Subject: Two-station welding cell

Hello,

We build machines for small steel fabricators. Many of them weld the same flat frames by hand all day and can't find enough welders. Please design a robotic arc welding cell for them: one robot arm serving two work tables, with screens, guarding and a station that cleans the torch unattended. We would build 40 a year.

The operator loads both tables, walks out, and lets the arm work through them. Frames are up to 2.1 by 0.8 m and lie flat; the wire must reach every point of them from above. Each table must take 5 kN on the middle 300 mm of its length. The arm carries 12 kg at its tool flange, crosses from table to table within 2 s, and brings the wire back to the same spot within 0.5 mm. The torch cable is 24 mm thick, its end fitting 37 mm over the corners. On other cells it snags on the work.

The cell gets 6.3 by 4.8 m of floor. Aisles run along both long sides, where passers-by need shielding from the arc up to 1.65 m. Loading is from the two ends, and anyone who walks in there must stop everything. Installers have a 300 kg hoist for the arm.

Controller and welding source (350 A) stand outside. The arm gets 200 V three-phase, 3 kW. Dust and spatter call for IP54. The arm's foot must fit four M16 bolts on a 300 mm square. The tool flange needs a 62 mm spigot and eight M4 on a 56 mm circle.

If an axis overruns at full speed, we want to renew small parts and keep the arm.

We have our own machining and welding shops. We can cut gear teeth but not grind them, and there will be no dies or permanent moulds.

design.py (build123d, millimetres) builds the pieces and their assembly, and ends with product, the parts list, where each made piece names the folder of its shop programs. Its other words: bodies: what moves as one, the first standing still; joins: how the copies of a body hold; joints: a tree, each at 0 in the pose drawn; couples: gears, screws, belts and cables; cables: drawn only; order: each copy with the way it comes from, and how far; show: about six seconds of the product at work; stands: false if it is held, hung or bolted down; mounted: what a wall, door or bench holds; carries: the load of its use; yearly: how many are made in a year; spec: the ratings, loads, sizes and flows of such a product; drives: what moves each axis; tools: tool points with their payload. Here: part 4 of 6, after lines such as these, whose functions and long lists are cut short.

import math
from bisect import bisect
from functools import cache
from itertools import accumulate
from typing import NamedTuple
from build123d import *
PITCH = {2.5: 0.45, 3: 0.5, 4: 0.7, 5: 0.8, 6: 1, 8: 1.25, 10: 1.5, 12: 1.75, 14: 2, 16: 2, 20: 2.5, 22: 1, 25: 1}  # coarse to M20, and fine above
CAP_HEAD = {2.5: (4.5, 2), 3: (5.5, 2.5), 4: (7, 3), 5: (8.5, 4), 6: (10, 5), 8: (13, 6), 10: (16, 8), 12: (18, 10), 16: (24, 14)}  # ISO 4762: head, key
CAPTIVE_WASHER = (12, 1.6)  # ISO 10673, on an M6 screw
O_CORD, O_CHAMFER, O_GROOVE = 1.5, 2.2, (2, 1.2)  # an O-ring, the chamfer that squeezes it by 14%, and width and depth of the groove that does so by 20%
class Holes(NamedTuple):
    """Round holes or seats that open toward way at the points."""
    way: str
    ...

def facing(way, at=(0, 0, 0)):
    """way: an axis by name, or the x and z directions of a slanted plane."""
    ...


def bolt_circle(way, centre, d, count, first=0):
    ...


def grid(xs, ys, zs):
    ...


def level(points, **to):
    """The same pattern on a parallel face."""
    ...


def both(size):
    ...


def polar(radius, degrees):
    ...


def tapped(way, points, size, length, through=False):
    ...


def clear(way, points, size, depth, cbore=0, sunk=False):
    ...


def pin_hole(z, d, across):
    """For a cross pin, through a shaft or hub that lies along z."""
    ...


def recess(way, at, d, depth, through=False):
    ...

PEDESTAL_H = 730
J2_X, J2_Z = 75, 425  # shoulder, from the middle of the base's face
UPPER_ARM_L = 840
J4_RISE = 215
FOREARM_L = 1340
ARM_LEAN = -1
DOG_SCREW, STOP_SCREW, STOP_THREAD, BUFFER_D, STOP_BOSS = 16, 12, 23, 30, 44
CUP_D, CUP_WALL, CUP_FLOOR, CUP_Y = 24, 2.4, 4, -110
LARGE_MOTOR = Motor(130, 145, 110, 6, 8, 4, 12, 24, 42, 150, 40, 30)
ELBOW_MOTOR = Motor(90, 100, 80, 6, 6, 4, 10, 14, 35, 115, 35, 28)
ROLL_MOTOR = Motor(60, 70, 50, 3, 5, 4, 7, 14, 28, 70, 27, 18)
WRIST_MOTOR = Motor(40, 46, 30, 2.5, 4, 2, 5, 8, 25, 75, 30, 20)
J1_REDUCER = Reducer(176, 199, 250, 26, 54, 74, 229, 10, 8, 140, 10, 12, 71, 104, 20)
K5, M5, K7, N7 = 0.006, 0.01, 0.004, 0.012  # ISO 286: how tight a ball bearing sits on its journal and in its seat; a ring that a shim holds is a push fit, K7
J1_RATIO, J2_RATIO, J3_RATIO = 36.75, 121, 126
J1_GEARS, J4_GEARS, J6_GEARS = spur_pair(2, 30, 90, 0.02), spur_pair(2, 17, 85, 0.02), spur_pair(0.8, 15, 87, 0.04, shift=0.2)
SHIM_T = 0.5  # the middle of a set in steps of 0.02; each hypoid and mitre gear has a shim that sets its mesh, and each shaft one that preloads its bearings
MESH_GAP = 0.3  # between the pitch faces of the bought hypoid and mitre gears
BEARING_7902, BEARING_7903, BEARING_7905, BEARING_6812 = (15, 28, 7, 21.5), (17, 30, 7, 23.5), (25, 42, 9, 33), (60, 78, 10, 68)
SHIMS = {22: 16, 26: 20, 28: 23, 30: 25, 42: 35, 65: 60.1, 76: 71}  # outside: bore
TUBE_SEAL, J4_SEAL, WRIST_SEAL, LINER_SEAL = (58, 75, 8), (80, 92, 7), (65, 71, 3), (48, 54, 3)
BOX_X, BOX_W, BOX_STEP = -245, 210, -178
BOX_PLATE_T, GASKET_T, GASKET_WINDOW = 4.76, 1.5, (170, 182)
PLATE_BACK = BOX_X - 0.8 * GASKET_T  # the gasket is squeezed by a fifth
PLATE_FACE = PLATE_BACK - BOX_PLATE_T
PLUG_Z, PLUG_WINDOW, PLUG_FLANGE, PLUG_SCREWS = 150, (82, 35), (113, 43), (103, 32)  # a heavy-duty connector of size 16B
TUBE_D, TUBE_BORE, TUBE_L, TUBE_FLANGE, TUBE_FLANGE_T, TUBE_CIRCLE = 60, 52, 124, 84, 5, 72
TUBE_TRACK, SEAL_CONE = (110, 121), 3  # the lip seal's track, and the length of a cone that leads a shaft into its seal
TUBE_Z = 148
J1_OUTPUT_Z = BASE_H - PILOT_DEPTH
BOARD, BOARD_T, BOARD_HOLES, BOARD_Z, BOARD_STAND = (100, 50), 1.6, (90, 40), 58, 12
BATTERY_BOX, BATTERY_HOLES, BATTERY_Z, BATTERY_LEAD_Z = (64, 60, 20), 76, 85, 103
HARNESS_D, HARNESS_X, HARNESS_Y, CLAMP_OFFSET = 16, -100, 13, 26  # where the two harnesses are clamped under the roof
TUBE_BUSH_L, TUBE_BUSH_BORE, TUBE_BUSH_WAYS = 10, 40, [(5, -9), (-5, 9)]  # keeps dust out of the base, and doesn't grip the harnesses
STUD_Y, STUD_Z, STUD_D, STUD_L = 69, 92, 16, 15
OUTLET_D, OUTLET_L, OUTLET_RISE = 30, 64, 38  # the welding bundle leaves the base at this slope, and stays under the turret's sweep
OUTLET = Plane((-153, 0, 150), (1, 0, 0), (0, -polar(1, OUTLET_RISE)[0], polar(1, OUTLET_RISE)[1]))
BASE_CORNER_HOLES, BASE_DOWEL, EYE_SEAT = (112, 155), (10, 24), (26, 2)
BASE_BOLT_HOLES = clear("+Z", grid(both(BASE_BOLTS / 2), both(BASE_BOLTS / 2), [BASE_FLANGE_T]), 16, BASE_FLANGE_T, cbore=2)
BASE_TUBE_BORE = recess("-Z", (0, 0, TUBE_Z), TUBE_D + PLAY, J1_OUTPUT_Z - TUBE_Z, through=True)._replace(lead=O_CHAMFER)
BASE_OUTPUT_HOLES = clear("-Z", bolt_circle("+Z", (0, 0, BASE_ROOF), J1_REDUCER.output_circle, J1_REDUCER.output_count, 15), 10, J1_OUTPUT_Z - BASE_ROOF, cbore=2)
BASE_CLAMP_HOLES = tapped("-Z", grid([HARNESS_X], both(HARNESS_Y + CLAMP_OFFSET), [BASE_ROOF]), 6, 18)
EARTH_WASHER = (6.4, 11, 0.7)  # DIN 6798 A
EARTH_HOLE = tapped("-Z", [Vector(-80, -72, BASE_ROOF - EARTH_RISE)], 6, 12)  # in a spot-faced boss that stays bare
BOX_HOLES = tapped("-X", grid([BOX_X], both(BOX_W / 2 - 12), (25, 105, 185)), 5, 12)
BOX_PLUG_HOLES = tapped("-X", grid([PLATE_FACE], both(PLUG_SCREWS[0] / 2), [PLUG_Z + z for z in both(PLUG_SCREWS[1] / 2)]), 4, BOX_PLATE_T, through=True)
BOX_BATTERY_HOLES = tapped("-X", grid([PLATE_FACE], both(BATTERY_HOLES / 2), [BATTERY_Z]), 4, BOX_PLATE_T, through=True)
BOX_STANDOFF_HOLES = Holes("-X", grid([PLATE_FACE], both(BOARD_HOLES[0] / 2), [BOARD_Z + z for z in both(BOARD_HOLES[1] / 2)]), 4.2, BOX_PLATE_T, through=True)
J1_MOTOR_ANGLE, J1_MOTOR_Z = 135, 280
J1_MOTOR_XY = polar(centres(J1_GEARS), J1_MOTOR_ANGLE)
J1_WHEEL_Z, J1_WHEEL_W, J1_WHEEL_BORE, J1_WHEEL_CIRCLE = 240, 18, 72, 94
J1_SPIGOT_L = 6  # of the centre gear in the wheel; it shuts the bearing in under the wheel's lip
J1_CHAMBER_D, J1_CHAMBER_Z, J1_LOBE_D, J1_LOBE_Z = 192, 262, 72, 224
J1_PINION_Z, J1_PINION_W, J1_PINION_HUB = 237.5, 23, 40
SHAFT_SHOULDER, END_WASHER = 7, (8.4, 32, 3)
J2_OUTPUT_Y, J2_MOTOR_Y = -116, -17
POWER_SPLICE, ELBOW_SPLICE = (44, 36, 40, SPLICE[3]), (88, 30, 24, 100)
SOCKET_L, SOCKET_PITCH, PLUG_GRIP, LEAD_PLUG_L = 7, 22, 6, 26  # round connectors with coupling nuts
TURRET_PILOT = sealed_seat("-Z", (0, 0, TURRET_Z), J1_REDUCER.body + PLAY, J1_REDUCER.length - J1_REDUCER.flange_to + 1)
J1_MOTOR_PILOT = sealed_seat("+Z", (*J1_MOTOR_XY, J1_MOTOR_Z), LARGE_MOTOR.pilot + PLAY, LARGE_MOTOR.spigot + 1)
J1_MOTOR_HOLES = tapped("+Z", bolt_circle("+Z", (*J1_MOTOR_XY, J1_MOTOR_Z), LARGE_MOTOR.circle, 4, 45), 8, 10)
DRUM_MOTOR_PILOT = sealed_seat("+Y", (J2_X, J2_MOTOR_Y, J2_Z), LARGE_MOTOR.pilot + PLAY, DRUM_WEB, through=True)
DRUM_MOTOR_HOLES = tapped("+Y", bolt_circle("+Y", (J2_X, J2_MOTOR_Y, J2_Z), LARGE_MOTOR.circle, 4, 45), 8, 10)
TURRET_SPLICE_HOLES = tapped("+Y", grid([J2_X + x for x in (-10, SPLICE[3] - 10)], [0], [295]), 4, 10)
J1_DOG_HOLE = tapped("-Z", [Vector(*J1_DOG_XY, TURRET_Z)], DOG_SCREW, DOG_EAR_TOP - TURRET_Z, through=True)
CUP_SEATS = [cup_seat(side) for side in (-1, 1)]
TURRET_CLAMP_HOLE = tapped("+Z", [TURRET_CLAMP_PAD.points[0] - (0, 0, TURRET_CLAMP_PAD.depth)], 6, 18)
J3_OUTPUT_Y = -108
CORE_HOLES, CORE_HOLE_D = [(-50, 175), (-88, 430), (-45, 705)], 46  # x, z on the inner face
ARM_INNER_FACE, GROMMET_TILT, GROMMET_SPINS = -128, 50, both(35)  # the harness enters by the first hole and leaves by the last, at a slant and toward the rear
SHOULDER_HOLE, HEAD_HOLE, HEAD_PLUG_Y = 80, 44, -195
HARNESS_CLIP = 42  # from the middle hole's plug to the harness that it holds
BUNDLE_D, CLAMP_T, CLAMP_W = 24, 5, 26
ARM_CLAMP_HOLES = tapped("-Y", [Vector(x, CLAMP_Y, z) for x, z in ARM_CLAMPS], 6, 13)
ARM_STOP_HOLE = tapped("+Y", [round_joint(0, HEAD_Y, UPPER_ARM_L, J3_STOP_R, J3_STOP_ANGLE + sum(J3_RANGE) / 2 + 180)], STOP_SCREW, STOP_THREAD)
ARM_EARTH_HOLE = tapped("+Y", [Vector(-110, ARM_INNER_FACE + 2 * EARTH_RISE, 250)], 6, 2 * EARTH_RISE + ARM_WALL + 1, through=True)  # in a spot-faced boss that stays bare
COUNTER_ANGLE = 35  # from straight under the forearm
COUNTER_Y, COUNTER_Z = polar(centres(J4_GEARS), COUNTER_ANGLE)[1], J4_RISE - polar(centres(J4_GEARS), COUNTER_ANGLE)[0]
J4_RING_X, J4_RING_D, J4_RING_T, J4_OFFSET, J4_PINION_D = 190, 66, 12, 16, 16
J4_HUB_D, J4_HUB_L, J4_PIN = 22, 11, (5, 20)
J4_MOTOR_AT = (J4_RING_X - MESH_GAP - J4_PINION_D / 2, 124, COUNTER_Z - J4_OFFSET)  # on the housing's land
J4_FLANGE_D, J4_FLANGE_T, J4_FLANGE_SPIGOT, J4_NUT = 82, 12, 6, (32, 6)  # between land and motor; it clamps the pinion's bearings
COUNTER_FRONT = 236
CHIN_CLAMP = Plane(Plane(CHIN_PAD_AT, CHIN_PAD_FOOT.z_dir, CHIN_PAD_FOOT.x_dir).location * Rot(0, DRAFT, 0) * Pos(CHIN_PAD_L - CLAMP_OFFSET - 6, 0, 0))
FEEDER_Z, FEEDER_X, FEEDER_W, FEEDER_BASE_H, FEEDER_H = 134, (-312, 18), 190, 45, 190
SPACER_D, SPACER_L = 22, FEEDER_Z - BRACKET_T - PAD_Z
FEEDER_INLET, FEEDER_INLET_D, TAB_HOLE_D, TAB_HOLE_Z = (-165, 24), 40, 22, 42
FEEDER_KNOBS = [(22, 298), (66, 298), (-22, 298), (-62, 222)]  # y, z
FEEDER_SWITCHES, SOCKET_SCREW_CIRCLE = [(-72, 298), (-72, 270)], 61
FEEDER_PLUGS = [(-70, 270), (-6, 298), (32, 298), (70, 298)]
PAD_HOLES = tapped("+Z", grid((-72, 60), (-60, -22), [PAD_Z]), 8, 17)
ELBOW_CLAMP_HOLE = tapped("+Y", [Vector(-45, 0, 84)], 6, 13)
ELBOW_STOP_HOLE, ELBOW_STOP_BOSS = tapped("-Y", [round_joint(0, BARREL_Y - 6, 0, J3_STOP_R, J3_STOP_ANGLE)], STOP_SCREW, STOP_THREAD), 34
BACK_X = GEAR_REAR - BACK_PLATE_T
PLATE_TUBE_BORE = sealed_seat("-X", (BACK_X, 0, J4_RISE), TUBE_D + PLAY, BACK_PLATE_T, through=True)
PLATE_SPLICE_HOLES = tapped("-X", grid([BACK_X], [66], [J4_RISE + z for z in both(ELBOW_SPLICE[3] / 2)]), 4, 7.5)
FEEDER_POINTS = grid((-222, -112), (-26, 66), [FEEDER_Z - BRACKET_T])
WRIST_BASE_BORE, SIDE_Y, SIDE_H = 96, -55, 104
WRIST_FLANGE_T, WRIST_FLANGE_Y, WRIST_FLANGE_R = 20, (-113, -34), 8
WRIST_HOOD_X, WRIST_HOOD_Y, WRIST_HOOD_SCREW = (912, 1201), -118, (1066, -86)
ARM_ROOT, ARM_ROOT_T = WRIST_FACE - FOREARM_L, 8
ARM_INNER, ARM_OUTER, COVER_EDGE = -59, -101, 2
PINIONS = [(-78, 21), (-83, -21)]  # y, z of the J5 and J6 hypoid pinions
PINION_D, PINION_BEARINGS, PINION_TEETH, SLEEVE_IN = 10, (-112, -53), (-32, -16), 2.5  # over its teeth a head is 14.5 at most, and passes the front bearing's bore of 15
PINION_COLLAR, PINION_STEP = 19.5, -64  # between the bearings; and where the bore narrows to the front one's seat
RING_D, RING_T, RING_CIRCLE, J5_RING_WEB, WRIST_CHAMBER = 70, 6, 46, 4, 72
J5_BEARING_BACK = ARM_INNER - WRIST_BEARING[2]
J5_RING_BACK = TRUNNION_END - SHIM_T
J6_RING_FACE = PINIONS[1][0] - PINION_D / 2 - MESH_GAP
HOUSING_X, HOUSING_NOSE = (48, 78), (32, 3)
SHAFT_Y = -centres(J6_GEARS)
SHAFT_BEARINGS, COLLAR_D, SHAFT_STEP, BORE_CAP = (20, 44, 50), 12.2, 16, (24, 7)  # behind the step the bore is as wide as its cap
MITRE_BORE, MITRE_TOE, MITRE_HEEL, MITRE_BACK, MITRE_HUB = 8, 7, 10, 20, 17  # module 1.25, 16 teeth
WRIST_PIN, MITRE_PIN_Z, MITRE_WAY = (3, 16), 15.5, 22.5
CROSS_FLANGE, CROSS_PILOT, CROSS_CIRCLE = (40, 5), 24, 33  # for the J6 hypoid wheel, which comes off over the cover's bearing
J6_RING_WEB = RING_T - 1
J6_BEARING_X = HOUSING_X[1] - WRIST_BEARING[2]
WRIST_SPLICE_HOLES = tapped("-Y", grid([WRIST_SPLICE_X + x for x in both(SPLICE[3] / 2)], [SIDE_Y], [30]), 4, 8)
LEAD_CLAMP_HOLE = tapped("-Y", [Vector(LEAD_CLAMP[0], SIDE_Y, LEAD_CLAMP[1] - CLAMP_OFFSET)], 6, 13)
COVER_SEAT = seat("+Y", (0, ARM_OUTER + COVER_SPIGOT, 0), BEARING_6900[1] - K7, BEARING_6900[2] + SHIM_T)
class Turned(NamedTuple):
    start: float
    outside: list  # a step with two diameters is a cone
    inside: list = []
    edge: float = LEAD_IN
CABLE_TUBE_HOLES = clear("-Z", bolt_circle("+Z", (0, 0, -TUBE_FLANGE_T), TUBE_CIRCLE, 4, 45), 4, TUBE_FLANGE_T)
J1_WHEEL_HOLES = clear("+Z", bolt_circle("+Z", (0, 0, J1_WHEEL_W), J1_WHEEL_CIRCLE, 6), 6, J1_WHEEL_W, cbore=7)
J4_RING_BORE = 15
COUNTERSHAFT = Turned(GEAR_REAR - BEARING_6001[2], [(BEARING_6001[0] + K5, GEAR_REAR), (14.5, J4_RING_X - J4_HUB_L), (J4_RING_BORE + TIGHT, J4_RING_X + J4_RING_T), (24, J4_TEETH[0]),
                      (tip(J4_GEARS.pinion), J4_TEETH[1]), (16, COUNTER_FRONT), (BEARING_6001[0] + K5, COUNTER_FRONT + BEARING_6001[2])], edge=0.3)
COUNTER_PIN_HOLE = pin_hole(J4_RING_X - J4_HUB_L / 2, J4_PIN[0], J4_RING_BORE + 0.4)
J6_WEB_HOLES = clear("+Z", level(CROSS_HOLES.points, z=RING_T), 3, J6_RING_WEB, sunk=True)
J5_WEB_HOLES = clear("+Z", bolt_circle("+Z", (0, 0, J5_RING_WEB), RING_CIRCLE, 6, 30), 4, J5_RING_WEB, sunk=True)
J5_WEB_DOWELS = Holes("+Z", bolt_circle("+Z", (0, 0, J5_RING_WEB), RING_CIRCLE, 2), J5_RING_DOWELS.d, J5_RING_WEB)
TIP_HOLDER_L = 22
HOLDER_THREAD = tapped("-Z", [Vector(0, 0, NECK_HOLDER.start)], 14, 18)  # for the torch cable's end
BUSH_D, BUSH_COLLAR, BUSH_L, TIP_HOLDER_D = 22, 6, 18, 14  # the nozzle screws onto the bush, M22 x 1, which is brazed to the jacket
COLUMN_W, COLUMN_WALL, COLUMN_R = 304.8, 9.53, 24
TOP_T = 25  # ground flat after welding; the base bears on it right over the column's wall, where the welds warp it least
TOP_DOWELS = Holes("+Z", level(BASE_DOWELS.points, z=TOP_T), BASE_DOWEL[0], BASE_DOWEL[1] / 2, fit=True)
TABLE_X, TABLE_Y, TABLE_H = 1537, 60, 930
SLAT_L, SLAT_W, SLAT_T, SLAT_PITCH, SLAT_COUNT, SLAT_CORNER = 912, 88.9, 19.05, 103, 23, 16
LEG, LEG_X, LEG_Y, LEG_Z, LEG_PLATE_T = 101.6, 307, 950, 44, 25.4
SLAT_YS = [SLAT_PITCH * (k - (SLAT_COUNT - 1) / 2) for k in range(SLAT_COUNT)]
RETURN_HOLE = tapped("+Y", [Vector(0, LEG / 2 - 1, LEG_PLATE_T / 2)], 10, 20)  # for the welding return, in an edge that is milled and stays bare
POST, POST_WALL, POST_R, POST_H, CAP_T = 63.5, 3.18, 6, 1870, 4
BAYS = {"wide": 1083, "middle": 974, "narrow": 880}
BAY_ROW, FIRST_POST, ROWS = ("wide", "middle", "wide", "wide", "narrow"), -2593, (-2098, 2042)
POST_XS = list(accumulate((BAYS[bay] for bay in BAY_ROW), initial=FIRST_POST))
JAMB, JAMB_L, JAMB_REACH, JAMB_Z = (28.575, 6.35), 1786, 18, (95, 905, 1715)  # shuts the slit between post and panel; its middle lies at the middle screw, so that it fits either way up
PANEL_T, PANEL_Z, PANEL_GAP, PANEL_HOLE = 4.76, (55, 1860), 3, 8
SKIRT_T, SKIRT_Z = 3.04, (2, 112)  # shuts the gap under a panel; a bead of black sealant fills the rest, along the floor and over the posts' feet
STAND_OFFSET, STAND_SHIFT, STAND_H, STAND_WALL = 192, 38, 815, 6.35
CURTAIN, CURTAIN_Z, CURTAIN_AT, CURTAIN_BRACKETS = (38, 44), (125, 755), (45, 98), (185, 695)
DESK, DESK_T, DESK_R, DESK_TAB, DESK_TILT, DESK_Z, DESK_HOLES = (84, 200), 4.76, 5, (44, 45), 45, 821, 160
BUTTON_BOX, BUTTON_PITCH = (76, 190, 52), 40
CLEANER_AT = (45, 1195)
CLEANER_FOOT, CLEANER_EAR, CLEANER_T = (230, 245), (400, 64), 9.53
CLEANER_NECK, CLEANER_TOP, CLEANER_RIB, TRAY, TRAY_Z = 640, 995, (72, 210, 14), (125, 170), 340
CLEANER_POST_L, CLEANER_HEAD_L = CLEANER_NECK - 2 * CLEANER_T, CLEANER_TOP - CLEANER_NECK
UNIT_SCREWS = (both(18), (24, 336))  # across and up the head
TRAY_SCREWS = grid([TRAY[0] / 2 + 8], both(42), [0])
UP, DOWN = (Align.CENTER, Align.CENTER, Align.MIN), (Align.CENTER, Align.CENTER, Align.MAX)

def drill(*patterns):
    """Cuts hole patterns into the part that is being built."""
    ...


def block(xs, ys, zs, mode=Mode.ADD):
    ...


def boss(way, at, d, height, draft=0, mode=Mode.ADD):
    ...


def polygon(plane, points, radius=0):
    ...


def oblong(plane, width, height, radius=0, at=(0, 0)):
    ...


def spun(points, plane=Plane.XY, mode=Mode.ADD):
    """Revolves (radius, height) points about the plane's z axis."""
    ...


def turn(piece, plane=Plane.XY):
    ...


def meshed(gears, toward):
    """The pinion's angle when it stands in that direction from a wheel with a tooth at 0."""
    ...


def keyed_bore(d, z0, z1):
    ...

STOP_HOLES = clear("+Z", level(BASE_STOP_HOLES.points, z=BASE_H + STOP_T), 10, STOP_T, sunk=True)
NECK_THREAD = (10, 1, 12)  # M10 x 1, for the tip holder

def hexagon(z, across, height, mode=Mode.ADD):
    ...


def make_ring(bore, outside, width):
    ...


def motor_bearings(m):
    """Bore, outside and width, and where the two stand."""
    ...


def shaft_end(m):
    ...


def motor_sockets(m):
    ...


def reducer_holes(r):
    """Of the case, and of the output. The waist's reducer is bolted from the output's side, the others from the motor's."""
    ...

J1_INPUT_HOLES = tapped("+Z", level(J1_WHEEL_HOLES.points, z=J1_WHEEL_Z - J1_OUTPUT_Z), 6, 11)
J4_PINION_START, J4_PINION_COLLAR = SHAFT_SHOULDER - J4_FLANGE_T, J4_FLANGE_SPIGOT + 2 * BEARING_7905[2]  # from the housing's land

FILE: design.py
def make_j4_hypoid_pinion():
    heel = J4_MOTOR_AT[1] - COUNTER_Y - math.sqrt((J4_RING_D / 2) ** 2 - J4_OFFSET ** 2)
    with BuildPart() as pinion:
        turn(Turned(J4_PINION_START, [(BEARING_7905[0], J4_FLANGE_SPIGOT + 1), (BEARING_7905[0] + K5, J4_PINION_COLLAR), (30, J4_PINION_COLLAR + 4), (J4_PINION_D - 1, heel), (J4_PINION_D, J4_PINION_D - 1, heel + 12)]))
        keyed_bore(ROLL_MOTOR.shaft, J4_PINION_START, ROLL_MOTOR.reach + 1 - J4_FLANGE_T)
    return pinion.part


def make_lock_nut():
    outside, width = J4_NUT
    with BuildPart() as nut:
        turn(Turned(0, [(outside, width)], [(BEARING_7905[0], width)]))
        with PolarLocations(outside / 2, 4):
            Box(3, 4, width, align=UP, mode=Mode.SUBTRACT)
    return nut.part


def make_j4_hypoid_wheel():
    with BuildPart() as wheel:
        bore, rim, back = J4_RING_BORE / 2, J4_RING_D / 2, J4_RING_X + J4_RING_T
        spun([(bore, J4_RING_X - J4_HUB_L), (J4_HUB_D / 2, J4_RING_X - J4_HUB_L), (J4_HUB_D / 2, J4_RING_X + 1), (rim - 11, J4_RING_X + 1), (rim - 10, J4_RING_X), (rim, J4_RING_X),
              (rim, back - 3), (rim - 3, back), (bore, back)])
        drill(pin_hole(COUNTER_PIN_HOLE.points[0].Z, J4_PIN[0], J4_HUB_D))
    return wheel.part


def make_wrist_pinion():
    (rear, front), start = PINION_BEARINGS, ARM_ROOT - WRIST_FLANGE_T + SHAFT_SHOULDER
    with BuildPart() as pinion:
        turn(Turned(start, [(BEARING_7903[0] + K5, rear + BEARING_7903[2]), (PINION_COLLAR, front), (BEARING_7902[0] + K5, front + BEARING_7902[2]),
                            (PINION_D - 1, PINION_TEETH[0]), (PINION_D, PINION_D - 1.5, PINION_TEETH[1])], edge=0.3))
        keyed_bore(WRIST_MOTOR.shaft, start, start - SHAFT_SHOULDER + WRIST_MOTOR.reach + 1)
    return pinion.part


def make_j5_hypoid_wheel():
    face, rim = J5_RING_BACK - PINIONS[0][0] - PINION_D / 2 - MESH_GAP, RING_D / 2
    with BuildPart() as wheel:
        spun([(HOUSING_NOSE[0] / 2 + 0.01, 0), (rim - 2, 0), (rim - 1.5, 0.5), (rim, 0.5), (rim, face), (rim - 7, face), (rim - 7.5, J5_RING_WEB), (HOUSING_NOSE[0] / 2 + 0.01, J5_RING_WEB)])
        drill(J5_WEB_HOLES, J5_WEB_DOWELS)
    return wheel.part


def make_j6_hypoid_wheel():
    bore, rim, web = CROSS_PILOT / 2, RING_D / 2, RING_T - J6_RING_WEB
    with BuildPart() as wheel:
        spun([(bore, web), (rim - 9, web), (rim - 8, 0), (rim, 0), (rim, RING_T), (bore, RING_T)])
        drill(J6_WEB_HOLES)
    return wheel.part


def make_mitre_gear():
    with BuildPart() as gear:
        spun([(MITRE_BORE / 2, MITRE_TOE), (MITRE_TOE - MESH_GAP, MITRE_TOE), (MITRE_HEEL - MESH_GAP, MITRE_HEEL), (MITRE_HUB / 2, MITRE_HEEL + 1.5), (MITRE_HUB / 2, MITRE_BACK - 0.5),
              (COLLAR_D / 2, MITRE_BACK - 0.5), (COLLAR_D / 2, MITRE_BACK), (MITRE_BORE / 2, MITRE_BACK)])
        drill(pin_hole(MITRE_PIN_Z, WRIST_PIN[0], MITRE_HUB))
    return gear.part


SPLICE_EAR = 4


SOCKETS = ROLL_MOTOR.flange / 4, ROLL_MOTOR.encoder / 2  # for power and encoder: M15 and M9, as on the roll motor
ELBOW_SOCKETS = [(kind, facing("+Y", ((k - 1.5) * SOCKET_PITCH, ELBOW_SPLICE[1] / 2 + SOCKET_L, ELBOW_SPLICE[2] / 2))) for k, kind in enumerate((0, 1, 0, 1))]


def make_lead_plug(socket):
    with BuildPart() as plug:
        turn(Turned(-PLUG_GRIP, [(socket + 4, PLUG_GRIP), (socket, 0.7 * socket, LEAD_PLUG_L - PLUG_GRIP)]))
        boss("-Z", (0, 0, 0), socket, PLUG_GRIP, mode=Mode.SUBTRACT)
    return plug.part

def make_connector_block(size, sockets=()):
    length, width, height, screws = size
    with BuildPart() as splice:
        extrude(oblong(Plane.XY, screws + 10, 12, 3), SPLICE_EAR)
        extrude(oblong(Plane.XY, length, width, 3), height)
        for kind, mouth in sockets:
            boss("-Y", mouth.origin, SOCKETS[kind], SOCKET_L + 1)
        drill(clear("-Z", grid(both(screws / 2), [0], [0]), 4, SPLICE_EAR))
    return splice.part


def make_cable_clamp(d):
    with BuildPart() as clamp:
        extrude(oblong(Plane.XY, CLAMP_OFFSET + 11, CLAMP_W, 4, ((CLAMP_OFFSET - 11) / 2, 0)), CLAMP_T)
        boss("+Y", (CLAMP_OFFSET, -CLAMP_W / 2, d / 2 + 5), d + 9, CLAMP_W)
        boss("+Y", (CLAMP_OFFSET, -CLAMP_W / 2, d / 2 + 5), d, CLAMP_W, mode=Mode.SUBTRACT)
        drill(clear("-Z", [Vector()], 6, CLAMP_T))
    return clamp.part


GROMMET_BORE = Plane((0, 0, -3.5), (0, 1, 0), (polar(1, GROMMET_TILT)[1], 0, polar(1, GROMMET_TILT)[0]))


ARM_PLUG = Turned(-10, [(CORE_HOLE_D + 1, CORE_HOLE_D + 3, -8), (CORE_HOLE_D + 1.2, 0.3), (CORE_HOLE_D + 10, 2.3)])


def make_arm_grommet():
    with BuildPart() as grommet:
        turn(ARM_PLUG)
        with Locations(GROMMET_BORE):
            Cylinder(HARNESS_D / 2, 60, mode=Mode.SUBTRACT)
    return grommet.part


def make_arm_plug():
    with BuildPart() as plug:
        turn(ARM_PLUG)
        block(both(8), both(10), (-HARNESS_CLIP, -5))
        boss("+Y", (0, -10, -HARNESS_CLIP), HARNESS_D + 10, 20)
        boss("+Y", (0, -10, -HARNESS_CLIP), HARNESS_D, 20, mode=Mode.SUBTRACT)
    return plug.part


def make_head_plug():
    with BuildPart() as plug:
        turn(Turned(-4, [(HEAD_HOLE - 0.2, 6)]))
        drill(recess("+Z", (0, 0, 6), HEAD_HOLE - 8, 7))
    return plug.part


def make_tube_bush():  # its bristles are left out
    with BuildPart() as bush:
        turn(Turned(0, [(TUBE_BORE + 1, TUBE_BUSH_L)], [(TUBE_BUSH_BORE, TUBE_BUSH_L)], 1))
    return bush.part


def make_bundle_sleeve():
    with BuildPart() as sleeve:
        turn(Turned(-OUTLET_L / 2, [(OUTLET_D + 0.8, OUTLET_L / 2)], [(BUNDLE_D, OUTLET_L / 2)], 1))
    return sleeve.part


EARTH_LUG, RETURN_LUG = (6, 1, 6), (10, 4, 17)  # screw, palm, barrel


def make_lug(size, palm, barrel):
    with BuildPart() as lug:
        extrude(oblong(Plane.XY, 3.5 * size, 2 * size, size / 2, (0.75 * size, 0)), palm)
        boss("+X", (2 * size, 0, barrel / 2 - 0.1 * palm), barrel, 2 * size)
        block((0, 5 * size), both(barrel), (-1, 0), Mode.SUBTRACT)
        drill(clear("-Z", [Vector()], size, palm))
    return lug.part


CABLE_END = Turned(-30, [(BUNDLE_D + 2, 0), (HOLDER_THREAD.d, 14)], [(6, 14)])


def make_cable_end():
    """Crimped to the torch cable; its hexagon seats on the holder, and keeps this in the body."""
    with BuildPart() as end:
        turn(CABLE_END)
        hexagon(0, 32, -8)
        drill(recess("+Z", (0, 0, 0), CABLE_END.inside[0][0], 8))
    return end.part


PLUG_EAR, PLUG_L = 5, 116


def make_robot_plug():
    with BuildPart() as plug:
        extrude(oblong(Plane.XY, *PLUG_FLANGE, 4), PLUG_EAR)
        extrude(oblong(Plane.XY, PLUG_WINDOW[0] - 2, PLUG_WINDOW[1] - 2, 3), -14)
        extrude(oblong(Plane.XY, PLUG_WINDOW[0] + 2, PLUG_WINDOW[1] + 12, 6), 36)
        loft([oblong(Plane.XY.offset(z), PLUG_WINDOW[0] + w, PLUG_WINDOW[1] + h, 6) for z, w, h in ((36, 2, 12), (PLUG_L - 14, 0, 0))])
        for x in both(20):
            boss("+Z", (x, 0, PLUG_L - 14), 30, 14)
        drill(clear("-Z", [Vector(p.Y, p.Z - PLUG_Z, 0) for p in BOX_PLUG_HOLES.points], 4, PLUG_EAR))
    return plug.part


def make_bulkhead():
    with BuildPart() as fitting:
        turn(Turned(-STUD_L, [(STUD_D, 0), (STUD_D + 4, 26)]))
        hexagon(0, 21, 7)
    return fitting.part


def make_bulkhead_nut():
    with BuildPart() as nut:
        hexagon(0, 24, 8)
        Cylinder(STUD_D / 2, 8, align=UP, mode=Mode.SUBTRACT)
    return nut.part


def make_battery_box():
    with BuildPart() as box:
        extrude(oblong(Plane.XY, BATTERY_HOLES + 12, 14, 4), SPLICE_EAR)
        extrude(oblong(Plane.XY, *BATTERY_BOX[:2], 4), BATTERY_BOX[2])
        drill(clear("-Z", grid(both(BATTERY_HOLES / 2), [0], [0]), 4, SPLICE_EAR))
    return box.part


FEEDER_HOLES = tapped("-Z", level(FEEDER_POINTS, z=FEEDER_Z), 6, 16)
FEEDER_WALL, STEM_D = 5, 16
DRIVE_PEGS = Holes("+Z", grid((-110, -80), [50], [FEEDER_Z + FEEDER_BASE_H]), STEM_D, 16)


def make_feeder_base():
    with BuildPart() as base:
        block(FEEDER_X, both(FEEDER_W / 2), (FEEDER_Z, FEEDER_Z + FEEDER_BASE_H))
        fillet(base.edges().filter_by(Axis.X).group_by(Axis.Z)[0], 8)
        drill(FEEDER_HOLES, Holes("-Z", level(PAD_HOLES.points[:2], z=FEEDER_Z), 18, 11), recess("-Z", (*FEEDER_INLET, FEEDER_Z), FEEDER_INLET_D, 20), DRIVE_PEGS)
    return base.part


def make_feeder_case():
    floor, top = FEEDER_Z + FEEDER_BASE_H, FEEDER_Z + FEEDER_H
    with BuildPart() as case:
        block(FEEDER_X, both(FEEDER_W / 2), (floor, top))
        fillet(case.edges().filter_by(Axis.X).group_by(Axis.Z)[-1], 16)
        block((FEEDER_X[0] + FEEDER_WALL, FEEDER_X[1] - FEEDER_WALL), both(FEEDER_W / 2 - 6), (floor, top - 8), Mode.SUBTRACT)
        for y, z in FEEDER_SWITCHES:
            boss("+X", (FEEDER_X[1], y, z), 14, 10, 8)
        drill(Holes("-Y", grid((FEEDER_X[0] + 20, FEEDER_X[1] - 20), [-FEEDER_W / 2], (floor + 14, floor + 76)), 10, 2),
              Holes("+X", [Vector(FEEDER_X[1], y, z) for y, z in [*FEEDER_KNOBS, (0, J4_RISE)]], STEM_D, FEEDER_WALL), Holes("-X", [Vector(FEEDER_X[0], y, z) for y, z in FEEDER_PLUGS], STEM_D, FEEDER_WALL))
    return case.part


def make_feeder_drive():  # the roll plate with its four rolls and its gear motor
    floor = FEEDER_Z + FEEDER_BASE_H
    with BuildPart() as drive:
        block((-190, FEEDER_X[1] - FEEDER_WALL - 1), (10, 22), (floor, floor + 100))
        for at in grid((-130, -60), [10], [J4_RISE + z for z in both(16)]):
            boss("-Y", at, 30, 18)
        boss("-X", (-70, 52, floor + 44), 66, 180)
        block((-125, -65), (22, 84), (floor, floor + 80))
        for at in DRIVE_PEGS.points:
            boss("-Z", at, STEM_D, DRIVE_PEGS.depth)
    return drive.part


def make_feeder_socket():
    with BuildPart() as socket:
        turn(Turned(-FEEDER_WALL, [(STEM_D, 0), (70, 12), (52, 40), (36, 56)], edge=1))
        for head in bolt_circle("+Z", (0, 0, 12), SOCKET_SCREW_CIRCLE, 4, 45):
            boss("+Z", head, CAP_HEAD[4][0], 4)
    return socket.part


def make_knob(d, height, stem=0):
    with BuildPart() as knob:
        Cylinder(d / 2, height, align=UP)
        fillet(knob.edges().sort_by(Axis.Z)[-1], min(d / 5, height / 2))
        if stem:
            boss("-Z", (0, 0, 0), STEM_D, stem)
    return knob.part


def make_tip_holder():
    size, _, length = NECK_THREAD
    with BuildPart() as holder:
        turn(Turned(2 - length, [(size, 0), (TIP_HOLDER_D, 16), (TIP_HOLDER_D, 11, TIP_HOLDER_L)], [(6, TIP_HOLDER_L)], 0.3))
        for way in ("+X", "-X", "+Y", "-Y"):
            drill(Holes(way, [facing(way, (0, 0, 10)).offset(TIP_HOLDER_D / 2).origin], 3, TIP_HOLDER_D / 2))  # gas ports
    return holder.part


def make_contact_tip():
    with BuildPart() as contact:
        turn(Turned(-8, [(6, 0), (8, 18), (8, 5, 26)], [(1.4, 26)], 0.2))
    return contact.part


def make_anchor(size, grip):
    """A wedge anchor with its washer and nut; z = 0 is the top of the plate that it holds."""
    with BuildPart() as anchor:
        turn(Turned(-grip, [(size, 0), (2 * size, 0.2 * size), (size, 1.4 * size)]))  # its length in the floor is left out
        hexagon(0.2 * size, 1.6 * size, 0.8 * size)
    return anchor.part


FOOT_STEM = (28, 95)


def make_levelling_foot():
    with BuildPart() as foot:
        turn(Turned(0, [(110, 16), (110, 60, FOOT_STEM[0]), (20, FOOT_STEM[1])], edge=1))
        hexagon(LEG_Z - 10, 30, 10)
    return foot.part


def make_tube_cap(wall, radius):
    with BuildPart() as cap:
        extrude(oblong(Plane.XY, POST, POST, radius), CAP_T)
        extrude(oblong(Plane.XY, POST - 2 * wall, POST - 2 * wall, radius - wall), -14)
        extrude(oblong(Plane.XY, POST - 2 * wall - 4, POST - 2 * wall - 4, 2), -14, mode=Mode.SUBTRACT)
    return cap.part


def make_curtain():
    with BuildPart() as curtain:
        extrude(oblong(Plane.XY.offset(CURTAIN_Z[0]), *CURTAIN, 10), CURTAIN_Z[1] - CURTAIN_Z[0])
        fillet(curtain.edges().filter_by(Plane.XY), 6)
        block(both(8), (CURTAIN[1] / 2 - 2, CURTAIN[1]), (CURTAIN_BRACKETS[0] + 20, CURTAIN_BRACKETS[1] - 20), Mode.SUBTRACT)
    return curtain.part


def make_curtain_window():
    with BuildPart() as window:
        block(both(8), (CURTAIN[1] / 2 - 2, CURTAIN[1] / 2), (CURTAIN_BRACKETS[0] + 20, CURTAIN_BRACKETS[1] - 20))
    return window.part


def make_curtain_bracket():
    x, y = -CURTAIN_AT[0], CURTAIN_AT[1]
    with BuildPart() as bracket:
        block(both(18), (POST / 2, POST / 2 + 5), both(31))
        extrude(polygon(Plane.XY, [(-18, POST / 2), (18, POST / 2), (18, POST / 2 + 12), (x + 24, y), (x - 24, y), (x - 24, y - 26)]), 11, both=True)
        extrude(oblong(Plane.XY, *CURTAIN, 10, (x, y)), 12, both=True, mode=Mode.SUBTRACT)
        drill(clear("-Y", grid([0], [POST / 2], both(22)), 5, 5))
    return bracket.part


BUTTON_BOX_HOLES = tapped("-Z", grid([0], both(DESK_HOLES / 2), [0]), 4, 13)


def make_button_box():
    with BuildPart() as box:
        extrude(oblong(Plane.XY, *BUTTON_BOX[:2], 10), BUTTON_BOX[2])
        fillet(box.faces().sort_by(Axis.Z)[-1].edges(), 5)
        drill(BUTTON_BOX_HOLES)
    return box.part


def make_stop_button():
    with BuildPart() as button:
        turn(Turned(0, [(26, 16), (40, 24), (40, 26, 30)]))
    return button.part


def unit_back():
    """The plate by which a cleaner's unit hangs on the head's +x face."""
    block((0, 10), both(36), (8, CLEANER_HEAD_L - 8))
    drill(clear("-X", grid([0], *UNIT_SCREWS), 8, 10))


REAMER_AT, REAMER_TOP = 122, 315


def make_reamer():
    with BuildPart() as reamer:
        unit_back()
        block((10, REAMER_AT), both(30), (150, 280))
        extrude(oblong(Plane.XY.offset(115), 104, 112, 8, (REAMER_AT, 0)), REAMER_TOP - 115)
        boss("+Z", (REAMER_AT, 0, REAMER_TOP), 84, 16)
        for at in grid((REAMER_AT - 34, REAMER_AT, REAMER_AT + 34), both(36), [115]):
            boss("-Z", at, 12, 56)
        drill(Holes("+Z", [Vector(REAMER_AT, 0, REAMER_TOP + 16)], 40, 60, lead=4), recess("+X", (REAMER_AT + 52, 0, 215), 12, 6))  # the nozzle's mouth, and the clamp's screw
    return reamer.part


def make_wire_cutter():
    with BuildPart() as cutter:
        unit_back()
        extrude(polygon(Plane.XZ, [(10, 90), (112, 90), (112, 220), (86, 300), (10, 300)], 4), 38, both=True)
        block((10, 130), both(42), (300, 312))
        block((112, 186), both(28), (40, 130))
        block((116, 182), both(24), (44, 130), Mode.SUBTRACT)  # the bin for wire ends
    return cutter.part


SPRAYER_HOLE = tapped("-Z", [Vector()], 8, 18)


def make_tray_unit(height, neck):
    with BuildPart() as unit:
        extrude(oblong(Plane.XY, 86, 76, 8), height)
        fillet(unit.faces().sort_by(Axis.Z)[-1].edges(), 6)
        boss("+Z", (0, 0, height), 46, neck)
        drill(SPRAYER_HOLE)
    return unit.part


def make_standoff():
    return make_ring(3, 4.2, BOARD_STAND)


# ================================================================ where everything stands

def toward(way, at=(0, 0, 0), spin=0):
    return facing(way, at).location * Rot(0, 0, spin)


BASE = Pos(0, 0, PEDESTAL_H)
ARM = BASE * Pos(J2_X, 0, J2_Z) * Rot(0, ARM_LEAN, 0)
ELBOW = Pos((ARM * Pos(0, 0, UPPER_ARM_L)).position)
FOREARM = ELBOW * Pos(0, 0, J4_RISE)
WRIST = FOREARM * Pos(FOREARM_L, 0, 0)
ALONG_J4, ALONG_J5, ALONG_J6 = FOREARM * toward("+X"), WRIST * toward("-Y"), WRIST * toward("+X")

J1_UNIT = BASE * Pos(0, 0, J1_OUTPUT_Z)
J2_CASE, J2_OUTPUT = BASE * toward("+Y", (J2_X, J2_OUTPUT_Y, J2_Z)), ARM * toward("+Y", (0, J2_OUTPUT_Y, 0))
J3_CASE, J3_OUTPUT = ELBOW * toward("+Y", (0, J3_OUTPUT_Y, 0)), ARM * toward("+Y", (0, J3_OUTPUT_Y, UPPER_ARM_L))
J1_PINION_AT = BASE * Pos(*J1_MOTOR_XY, J1_PINION_Z) * Rot(0, 0, meshed(J1_GEARS, J1_MOTOR_ANGLE))
J4_COUNTER = ELBOW * toward("+X", (0, COUNTER_Y, COUNTER_Z), meshed(J4_GEARS, COUNTER_ANGLE - 90))
J6_CROSS, J6_DRIVE = WRIST * toward("-Y", (0, SHAFT_Y, 0)), WRIST * toward("+X", (0, SHAFT_Y, 0), meshed(J6_GEARS, 180))
PINION_AXES = [WRIST * toward("+X", (0, y, z)) for y, z in PINIONS]
J4_PINION_AT = ELBOW * toward("-Y", J4_MOTOR_AT, -90)
WRIST_MOTOR_FACE = Pos(0, 0, ARM_ROOT - WRIST_FLANGE_T)
MOTORS = {  # joint: motor, the body that carries it, its place and its rotor's
    "J1": (LARGE_MOTOR, "turret", BASE * toward("-Z", (*J1_MOTOR_XY, J1_MOTOR_Z), 90), J1_PINION_AT * toward("-Z", (0, 0, J1_MOTOR_Z - J1_PINION_Z))),
    "J2": (LARGE_MOTOR, "turret", *[BASE * toward("-Y", (J2_X, J2_MOTOR_Y, J2_Z), 90)] * 2),
    "J3": (ELBOW_MOTOR, "elbow", *[ELBOW * toward("-Y", spin=180)] * 2),
    "J4": (ROLL_MOTOR, "elbow", J4_PINION_AT * Pos(0, 0, -J4_FLANGE_T) * Rot(0, 0, 90), J4_PINION_AT * Pos(0, 0, -J4_FLANGE_T)),
    "J5": (WRIST_MOTOR, "forearm", *[PINION_AXES[0] * WRIST_MOTOR_FACE] * 2),
    "J6": (WRIST_MOTOR, "forearm", PINION_AXES[1] * WRIST_MOTOR_FACE * Rot(0, 0, -90), PINION_AXES[1] * WRIST_MOTOR_FACE)}
PLUG_AT, BATTERY_AT = (BASE * toward("-X", (PLATE_FACE, 0, z)) for z in (PLUG_Z, BATTERY_Z))
BOARD_AT = BASE * toward("+X", (PLATE_FACE + BOARD_STAND, 0, BOARD_Z))
TUBES = [("frame", BASE * Pos(0, 0, TUBE_Z)), ("elbow", ALONG_J4 * Pos(0, 0, BACK_X))]
SPLICE_HOLES = [("turret", BASE, TURRET_SPLICE_HOLES), ("elbow", ELBOW, PLATE_SPLICE_HOLES), ("forearm", FOREARM, WRIST_SPLICE_HOLES)]
SPLICES = [(body, frame * toward(holes.way, (holes.points[0] + holes.points[1]) / 2, spin)) for (body, frame, holes), spin in zip(SPLICE_HOLES, (0, 90, 0))]
BLOCK_PLUGS = [SPLICES[1][1] * mouth.location for _, mouth in ELBOW_SOCKETS]  # from below: J3's power and encoder, then J4's
J4_PLUGS = [MOTORS["J4"][2] * toward("-X", mouth) for mouth in motor_sockets(ROLL_MOTOR)]
CLAMPS = [*(("arm", ARM * toward("-Y", p, spin)) for p, spin in zip(ARM_CLAMP_HOLES.points, (185, 165))), ("elbow", ELBOW * CHIN_CLAMP.location)]
HARNESS_CLAMPS = [*(("frame", BASE * toward("-Z", p - (0, 0, SPACER_L), math.copysign(90, p.Y))) for p in BASE_CLAMP_HOLES.points),
                  ("turret", BASE * toward("+Z", TURRET_CLAMP_HOLE.points[0] + (0, 0, SPACER_L), 90)), ("elbow", ELBOW * toward("+Y", ELBOW_CLAMP_HOLE.points[0], 90))]
GROMMETS = [ARM * toward("+Y", (x, ARM_INNER_FACE, z), spin) for (x, z), spin in zip(CORE_HOLES[::2], GROMMET_SPINS)]
ARM_PLUG_AT = ARM * toward("+Y", (CORE_HOLES[1][0], ARM_INNER_FACE, CORE_HOLES[1][1]))
EARTHS = [(body, place * Pos(0, 0, EARTH_WASHER[2])) for body, place in (("frame", BASE * toward("-Z", EARTH_HOLE.points[0], 180)), ("arm", ARM * toward("+Y", ARM_EARTH_HOLE.points[0], -130)))]
LEAD_CLAMP_AT = FOREARM * toward("-Y", LEAD_CLAMP_HOLE.points[0], 90)
RETAINERS = [("forearm", WRIST * toward("+Y", (0, ARM_INNER, 0))), ("wrist", ALONG_J6 * Pos(0, 0, HOUSING_X[1]) * Rot(0, 0, 22.5))]
WRIST_BEARINGS = [WRIST * toward("+Y", (0, J5_BEARING_BACK, 0)), ALONG_J6 * Pos(0, 0, J6_BEARING_X)]
J5_WHEEL_AT, J6_WHEEL_AT = ALONG_J5 * Pos(0, 0, -J5_RING_BACK), ALONG_J5 * Pos(0, 0, -J6_RING_FACE)
STRAP_AT = FOREARM * toward("-Y", (WRIST_HOOD_SCREW[0], SIDE_Y, 0))
SMALL_BEARINGS = [  # the shaft's body, the housing's, and the place
    *(("J6 shaft", "wrist", J6_DRIVE * Pos(0, 0, z)) for z in SHAFT_BEARINGS),
    ("J6 cross", "forearm", ALONG_J5 * Pos(0, 0, -COVER_SEAT.points[0].Y))]
J4_PINION_BEARINGS = [("J4 rotor", "elbow", J4_PINION_AT * Pos(0, 0, J4_FLANGE_SPIGOT + k * BEARING_7905[2])) for k in range(2)]
REAR_BEARINGS, FRONT_BEARINGS = ([(f"{joint} rotor", "forearm", axis * Pos(0, 0, z)) for joint, axis in zip(("J5", "J6"), PINION_AXES)] for z in PINION_BEARINGS)
COUNTER_BEARINGS = [("J4 counter", "elbow", J4_COUNTER * Pos(0, 0, z)) for z in (COUNTERSHAFT.start, COUNTER_FRONT)]

PEDESTAL_TOP = Pos(0, 0, PEDESTAL_H - TOP_T)
GUSSET_ROOT = (COLUMN_W / 2 - COLUMN_R) * math.sqrt(2) + COLUMN_R
TABLES = [Pos(x, TABLE_Y, 0) for x in both(TABLE_X)]
LEGS = [table * Pos(p) for table in TABLES for p in grid(both(LEG_X), both(LEG_Y), [0])]
RETURN_LEGS = [(LEGS[1], 1), (LEGS[7], -1)]  # and the way along x that the lead leaves
RETURNS = [leg * Pos(0, 0, LEG_Z) * toward("+Y", RETURN_HOLE.points[0], 90 + 90 * side) for leg, side in RETURN_LEGS]
SLATS, END_SLATS = ([table * Pos(0, y, TABLE_H - SLAT_T / 2) * Rot(0, 0, 180 * (y > 0)) for table in TABLES for y in ys] for ys in (SLAT_YS[1:-1], SLAT_YS[::SLAT_COUNT - 1]))
POSTS = [Pos(x, y, 0) for y in ROWS for x in POST_XS]
JAMBS = [Plane((x + side * (POST + JAMB[0]) / 2, y + out * (PANEL_T + JAMB[1]) / 2, JAMB_Z[1]), (side, 0, 0), (0, 0, side * out)).offset(-JAMB_L / 2).location
         for y, out in zip(ROWS, (-1, 1)) for x in POST_XS for side in (-1, 1) if x != POST_XS[0 if side < 0 else -1]]
PANELS = {bay: [toward("-Y", (x + BAYS[bay] / 2, y + PANEL_T / 2, 0)) for y in ROWS for x, kind in zip(POST_XS, BAY_ROW) if kind == bay] for bay in BAYS}
SKIRTS = {bay: [toward("-Y", (x + BAYS[bay] / 2, y - out * (PANEL_T + SKIRT_T) / 2 + SKIRT_T / 2, 0))
                for y, out in zip(ROWS, (-1, 1)) for x, kind in zip(POST_XS, BAY_ROW) if kind == bay] for bay in BAYS}  # on the panels' inner side
STAND_WAYS = [(out, inward) for inward in (1, -1) for out in (-1, 1)]  # away from the screens, and toward the other column
STANDS = [Pos(POST_XS[0 if out < 0 else -1] + out * STAND_OFFSET, ROWS[inward < 0], 0) * Rot(0, 0, 180 * (inward < 0)) for out, inward in STAND_WAYS]
STAND_HANDS = [out * inward for out, inward in STAND_WAYS]
DESK_STANDS, CAPPED_STANDS = ([stand for stand, hand in zip(STANDS, STAND_HANDS) if hand == which] for which in (-1, 1))
FEET = [*POSTS, *(stand * Pos(-hand * STAND_SHIFT, 0, 0) for stand, hand in zip(STANDS, STAND_HANDS))]
CURTAINS = [stand * Pos(-hand * CURTAIN_AT[0], CURTAIN_AT[1], 0) for stand, hand in zip(STANDS, STAND_HANDS)]
CURTAIN_HOLDERS = [stand * Pos(0, 0, z) * Rot(0, 180 * (hand < 0), 0) for stand, hand in zip(STANDS, STAND_HANDS) for z in CURTAIN_BRACKETS]
DESKS = [stand * Rot(0, 0, 180) * Pos(POST / 2 - DESK_R + polar(DESK_R, DESK_TILT)[1], 0, DESK_Z) * Rot(0, DESK_TILT, 0) * Pos(-DESK[0] / 2, 0, 0) for stand in DESK_STANDS]
BUTTONS = [[desk * Pos(0, (k - 1.5) * BUTTON_PITCH, DESK_T + BUTTON_BOX[2]) for desk in DESKS] for k in range(4)]
CLEANER = Pos(*CLEANER_AT, 0)
HEAD_UNITS = [CLEANER * Rot(0, 0, spin) * Pos(LEG / 2, 0, CLEANER_NECK) for spin in (0, 180)]
TRAY_AT = CLEANER * Pos(POST / 2, 0, TRAY_Z)
TRAY_UNITS = [TRAY_AT * Pos(p + (0, 0, CLEANER_T)) for p in TRAY_SCREWS]


# ================================================================ list of parts: what each is, and the body and place of each copy

YELLOW, DARK_GREY, BLACK, LIGHT_GREY = "#e6d410 paint", "#46474a paint", "#161616 paint", "#8e8f93 paint"
IRON, DUCTILE, CAST_ALLOY, ALLOY = "cast iron", "ductile iron", "aluminium A356", "aluminium 6061-T6"
MILD, GEAR_STEEL, TOUGH_STEEL = "mild steel S235", "case-hardening steel 16MnCr5", "alloy steel 42CrMo4"
PARTS = {}


def on(body, *places):
    return [(body, place) for place in places]


def made(name, material, finish, copies):
    PARTS[name] = {"folder": name.lower().replace(" ", "_"), "material": material, "finish": finish}, copies


def bought(name, what, copies, finish=None, material="steel", grams=None, **words):
    PARTS[name] = {"bought": what, **({"finish": finish} if finish else {}), **({"material": material, "grams": grams} if grams else {}), **words}, copies


def thread(male, d, pitch, start, end):
    return {"male": male, "d": d, "pitch": pitch, "from": list(start), "to": list(end)}


def threads(*patterns):
    return [thread(False, h.d, PITCH[h.d], p, facing(h.way, p).from_local_coords((0, 0, -h.thread))) for h in patterns for p in h.points if h.thread]


def socket_thread(kind, mouth, male=True):
    return thread(male, SOCKETS[kind], 0.5, mouth.origin, mouth.offset(-PLUG_GRIP).origin)


def heads(frame, holes, lower=0):
    """The seats of screws that go in at the holes' mouths."""
    return [frame * toward(holes.way, p) * Pos(0, 0, -lower - (holes.cbore[1] if holes.cbore else 0)) for p in holes.points]


def tails(frame, holes):
    """The seats of screws that go in at the holes' far ends."""
    return [frame * toward(holes.way, p) * toward("-Z", (0, 0, -holes.depth)) for p in holes.points]


SCREWS = {}


def screws(name, standard, size, length, copies, finish="blackened steel"):
    SCREWS[name] = standard, size, length
    if standard == "plug":
        bought(name, f"taper screw plug M{size}x{PITCH[size]}, with sealant", copies, finish, grams=1, threads=[thread(True, size, PITCH[size], (0, 0, 0), (0, 0, -length))])
    elif standard == "captive":
        bought(name, f"socket cap screw M{size}x{length} with captive washer {CAPTIVE_WASHER[0]}, ISO 10644", copies, finish, grams=9, threads=[thread(True, size, PITCH[size], (0, 0, -CAPTIVE_WASHER[1]), (0, 0, -length))])
    elif standard == "flanged":
        bought(name, f"ISO 7380-2 flanged button screw M{size}x{length}", copies, finish, grams=6, threads=[thread(True, size, PITCH[size], (0, 0, 0), (0, 0, -length))])
    else:
        bought(name, f"{standard} M{size}x{length}", copies, finish)


def o_rings(name, bore, seats):
    """seats: (body, frame, a seat with a chamfer for the ring)."""
    bought(f"{name} O-ring", f"ORING {bore}x{O_CORD}", [(body, heads(frame, holes, 0.45 * O_CORD)[0]) for body, frame, holes in seats], "black rubber")


def pinned(place, hole, length):
    return place * toward("+X", (-length / 2, 0, hole.points[0].Z))


def ball_bearings(name, number, places):
    bought(f"{name} inner ring", f"BEARING {number}", [(shaft, place) for shaft, _, place in places])
    bought(f"{name} outer ring", f"BEARING {number}", [(housing, place) for _, housing, place in places])


def special_bearings(name, what, grams, places):
    bought(f"{name} inner ring", what, [(shaft, place) for shaft, _, place in places], "steel", grams=0.4 * grams)
    bought(f"{name} outer ring", what, [(housing, place) for _, housing, place in places], "steel", grams=0.6 * grams)


def shims(name, outside, copies):
    bought(f"{name} shim", f"shim ring {round(SHIMS[outside])}x{outside}, about {SHIM_T} thick", copies, "steel", grams=1)


def motors(name, what, grams, joints):
    """grams: of frame, stator, rotor, each bearing, brake and encoder."""
    m, fixed = MOTORS[joints[0]][0], [MOTORS[joint][1:3] for joint in joints]
    what = f"AC servo motor {what}, with 24 V spring brake, thermal protector and absolute encoder"
    bought(f"{name} frame", what, fixed, "black paint", "aluminium", grams[0])
    bought(f"{name} stator", what, fixed, "copper", "steel", grams[1])
    bought(f"{name} rotor", what, [(f"{joint} rotor", MOTORS[joint][3]) for joint in joints], "steel", "steel", grams[2], threads=threads(*shaft_end(m)))
    bought(f"{name} bearing", what, [(body, place * Pos(0, 0, z)) for body, place in fixed for z in motor_bearings(m)[1]], "steel", "steel", grams[3])
    power, encoder = ([socket_thread(kind, facing("-X", mouth))] if m is ROLL_MOTOR else [] for kind, mouth in enumerate(motor_sockets(m)))
    bought(f"{name} brake", what, fixed, "black paint", "steel", grams[4], threads=power)
    bought(f"{name} encoder", what, fixed, "red plastic", "PBT-GF30", grams[5], threads=encoder)


def reducer(joint, what, r, grams, case, output, name, gear):
    what = f"cycloidal reducer {what} with main bearings"
    for part, copies, mass, holes in zip(("case", "output"), (case, output), grams, reducer_holes(r)):
        bought(f"{joint} reducer {part}", what, copies, "blackened steel", grams=mass, threads=threads(holes))
    bought(f"{joint} {name}", what, gear, "steel", grams=grams[2], threads=threads(J1_INPUT_HOLES) if r is J1_REDUCER else [])


def anchors(name, size, places):
    bought(f"{name} anchor", f"wedge anchor M{size} with washer and nut", on("frame", *places), "zinc steel", grams=round(0.03 * size ** 3))


# ---------------------------------------------------------------- base and waist
# Every screw of the arm is set with threadlocker. Bolted faces that shut a grease room and have no O-ring get flange sealant.

made("Base", IRON, DARK_GREY, on("frame", BASE))
screws("Base bolt", "ISO4762", 16, 40, on("frame", *heads(BASE, BASE_BOLT_HOLES)))
bought("Base dowel", "ISO2338 {}x{}".format(*BASE_DOWEL), on("frame", *heads(PEDESTAL_TOP, TOP_DOWELS, TOP_DOWELS.depth)))
made("Waist stop", "structural steel S355", "blackened steel", on("frame", BASE))
screws("Waist stop screw", "ISO10642", 10, 25, on("frame", *heads(BASE, STOP_HOLES)))
screws("Waist dog", "ISO4762", DOG_SCREW, 25, on("turret", *heads(BASE, J1_DOG_HOLE)))
made("Crush cup", MILD, "blackened steel", on("turret", *(BASE * flank.location for flank in CUP_SEATS)))
screws("Crush cup screw", "ISO4762", 6, 16, on("turret", *(BASE * flank.offset(CUP_FLOOR).location for flank in CUP_SEATS)))
STOPS = [("arm", *heads(ARM, ARM_STOP_HOLE)), ("elbow", *heads(ELBOW, ELBOW_STOP_HOLE))]
screws("Stop screw", "ISO4762", STOP_SCREW, 20, STOPS)
bought("Stop buffer", f"polyurethane buffer ring {CAP_HEAD[STOP_SCREW][0]}x{BUFFER_D}x{STOP_SCREW}, 90 Shore A", STOPS, "black rubber", "TPU", 5)
made("Connector gasket", "rubber EPDM", "black rubber", on("frame", BASE * toward("+X", (PLATE_BACK, 0, 0))))
made("Connector plate", MILD, BLACK, on("frame", BASE))
screws("Connector plate screw", "ISO4762", 5, 16, on("frame", *heads(BASE, BOX_HOLES, PLATE_FACE - BOX_X)))
bought("Robot plug", "heavy-duty modular connector size 16B, keyed, with hood: 9 poles 40 A 690 V, 20 poles 16 A 500 V, 20 screened signal poles, and earth", on("frame", PLUG_AT), "#d8d8d8 paint", "aluminium", 650)
bought("Battery box", "battery box 6 V with four AA alkaline cells", on("frame", BATTERY_AT), "black plastic", "ABS", 140)
screws("Plug screw", "ISO4762", 4, 10, on("frame", *heads(BASE, BOX_PLUG_HOLES, -PLUG_EAR), *heads(BASE, BOX_BATTERY_HOLES, -SPLICE_EAR)))
BULKHEADS = [BASE * toward("-X", p) for p in grid([PLATE_FACE], both(STUD_Y), [STUD_Z])]

for name, what, place in zip(("Gas inlet", "Current inlet"), ("bulkhead gas fitting M16x1.5", "insulated feed-through M16x1.5 for welding current, 400 A"), BULKHEADS):
    bought(name, what, on("frame", place), "blackened steel", "brass", 80, threads=[thread(True, STUD_D, 1.5, (0, 0, 0), (0, 0, -STUD_L))])
bought("Bundle sleeve", f"rubber cable sleeve {BUNDLE_D} x {OUTLET_D}", on("frame", BASE * OUTLET.location), "black rubber", "rubber EPDM", 26)
bought("Earth lug", "ring terminal M6, 2.5 mm2", EARTHS, "tin", "copper", 3)
bought("Earth lock washer", "toothed lock washer 6.4, DIN 6798 A", [(body, lug * Pos(0, 0, -EARTH_WASHER[2])) for body, lug in EARTHS], "zinc steel", grams=0.3)
screws("Earth screw", "ISO4762", 6, 12, [(body, lug * Pos(0, 0, EARTH_LUG[1])) for body, lug in EARTHS], "zinc steel")
bought("Bulkhead nut", "ISO4035 M16x1.5", on("frame", *(place * toward("-Z", (0, 0, -BOX_PLATE_T)) for place in BULKHEADS)))
bought("Standoff", f"STANDOFF M3x{BOARD_STAND}", on("frame", *(BASE * toward("+X", p) for p in BOX_STANDOFF_HOLES.points)))
made("Backup board", "FR4", "green", on("frame", BOARD_AT))
screws("Board screw", "ISO4762", 3, 8, on("frame", *(BOARD_AT * Pos(p) for p in grid(both(BOARD_HOLES[0] / 2), both(BOARD_HOLES[1] / 2), [BOARD_T]))), "zinc steel")
made("Cable tube", "steel C45", "steel", TUBES)
screws("Cable tube screw", "ISO4762", 4, 12, [(body, seat) for body, place in TUBES for seat in heads(place, CABLE_TUBE_HOLES)])
o_rings("Tube", TUBE_D, [("frame", BASE, BASE_TUBE_BORE), ("elbow", ELBOW, PLATE_TUBE_BORE)])
bought("Tube bush", f"split rubber grommet {TUBE_BORE} with brush seal, {TUBE_BUSH_BORE} clear", on("frame", BASE * Pos(0, 0, TUBE_Z - TUBE_FLANGE_T)), "black rubber", "rubber EPDM", 10)
bought("Harness clamp", f"cable clamp {HARNESS_D}", HARNESS_CLAMPS, "black plastic", "PA6", 12)
screws("Harness clamp screw", "ISO4762", 6, 55, [(body, place * Pos(0, 0, CLAMP_T)) for body, place in HARNESS_CLAMPS[:3]])
bought("Tube seal", "radial shaft seal {}x{}x{} NBR".format(*TUBE_SEAL), [("turret", BASE * Pos(0, 0, J1_CHAMBER_Z)), ("forearm", ALONG_J4 * Pos(0, 0, BACK_X + TUBE_TRACK[0] + 2))], "black rubber", "rubber NBR", 22)
reducer("J1", f"RV-120C, hollow, {J1_RATIO}:1, 3920 N m of tilt,", J1_REDUCER, (7600, 12300, 1100), on("turret", J1_UNIT), on("frame", J1_UNIT), "centre gear", on("J1 input", J1_UNIT))
o_rings("J1 case", J1_REDUCER.body, [("turret", BASE, TURRET_PILOT)])
screws("J1 output screw", "ISO4762", 10, 35, on("frame", *heads(BASE, BASE_OUTPUT_HOLES)))
screws("J1 case screw", "ISO4762", 10, 45, on("turret", *tails(J1_UNIT, reducer_holes(J1_REDUCER)[0])))
made("J1 wheel", GEAR_STEEL, "steel", on("J1 input", BASE * Pos(0, 0, J1_WHEEL_Z)))
screws("J1 wheel screw", "ISO4762", 6, 20, on("J1 input", *heads(BASE * Pos(0, 0, J1_WHEEL_Z), J1_WHEEL_HOLES)))
special_bearings("Centre bearing", "deep-groove ball bearing 6812, 60x78x10", 105, [("frame", "J1 input", BASE * Pos(0, 0, J1_WHEEL_Z + J1_SPIGOT_L))])
made("J1 pinion", GEAR_STEEL, "steel", on("J1 rotor", J1_PINION_AT))
bought("Shaft end washer", "washer 8.4x32x3, DIN 6340 type", on("J1 rotor", J1_PINION_AT * toward("-Z")), "blackened steel", grams=18)
screws("Shaft end screw", "ISO4762", 8, 20, on("J1 rotor", J1_PINION_AT * toward("-Z", (0, 0, -END_WASHER[2]))))
made("Turret", DUCTILE, YELLOW, on("turret", BASE))
motors("Large motor", "200 V 2.5 kW 12 N m 4500 rpm", (1650, 6100, 3700, 120, 2100, 60), ("J1", "J2"))
o_rings("Large motor", LARGE_MOTOR.pilot, [("turret", BASE, J1_MOTOR_PILOT), ("turret", BASE, DRUM_MOTOR_PILOT)])
screws("Large motor screw", "ISO4762", 8, 20, on("turret", *heads(BASE, J1_MOTOR_HOLES, -LARGE_MOTOR.plate), *heads(BASE, DRUM_MOTOR_HOLES, -LARGE_MOTOR.plate)))
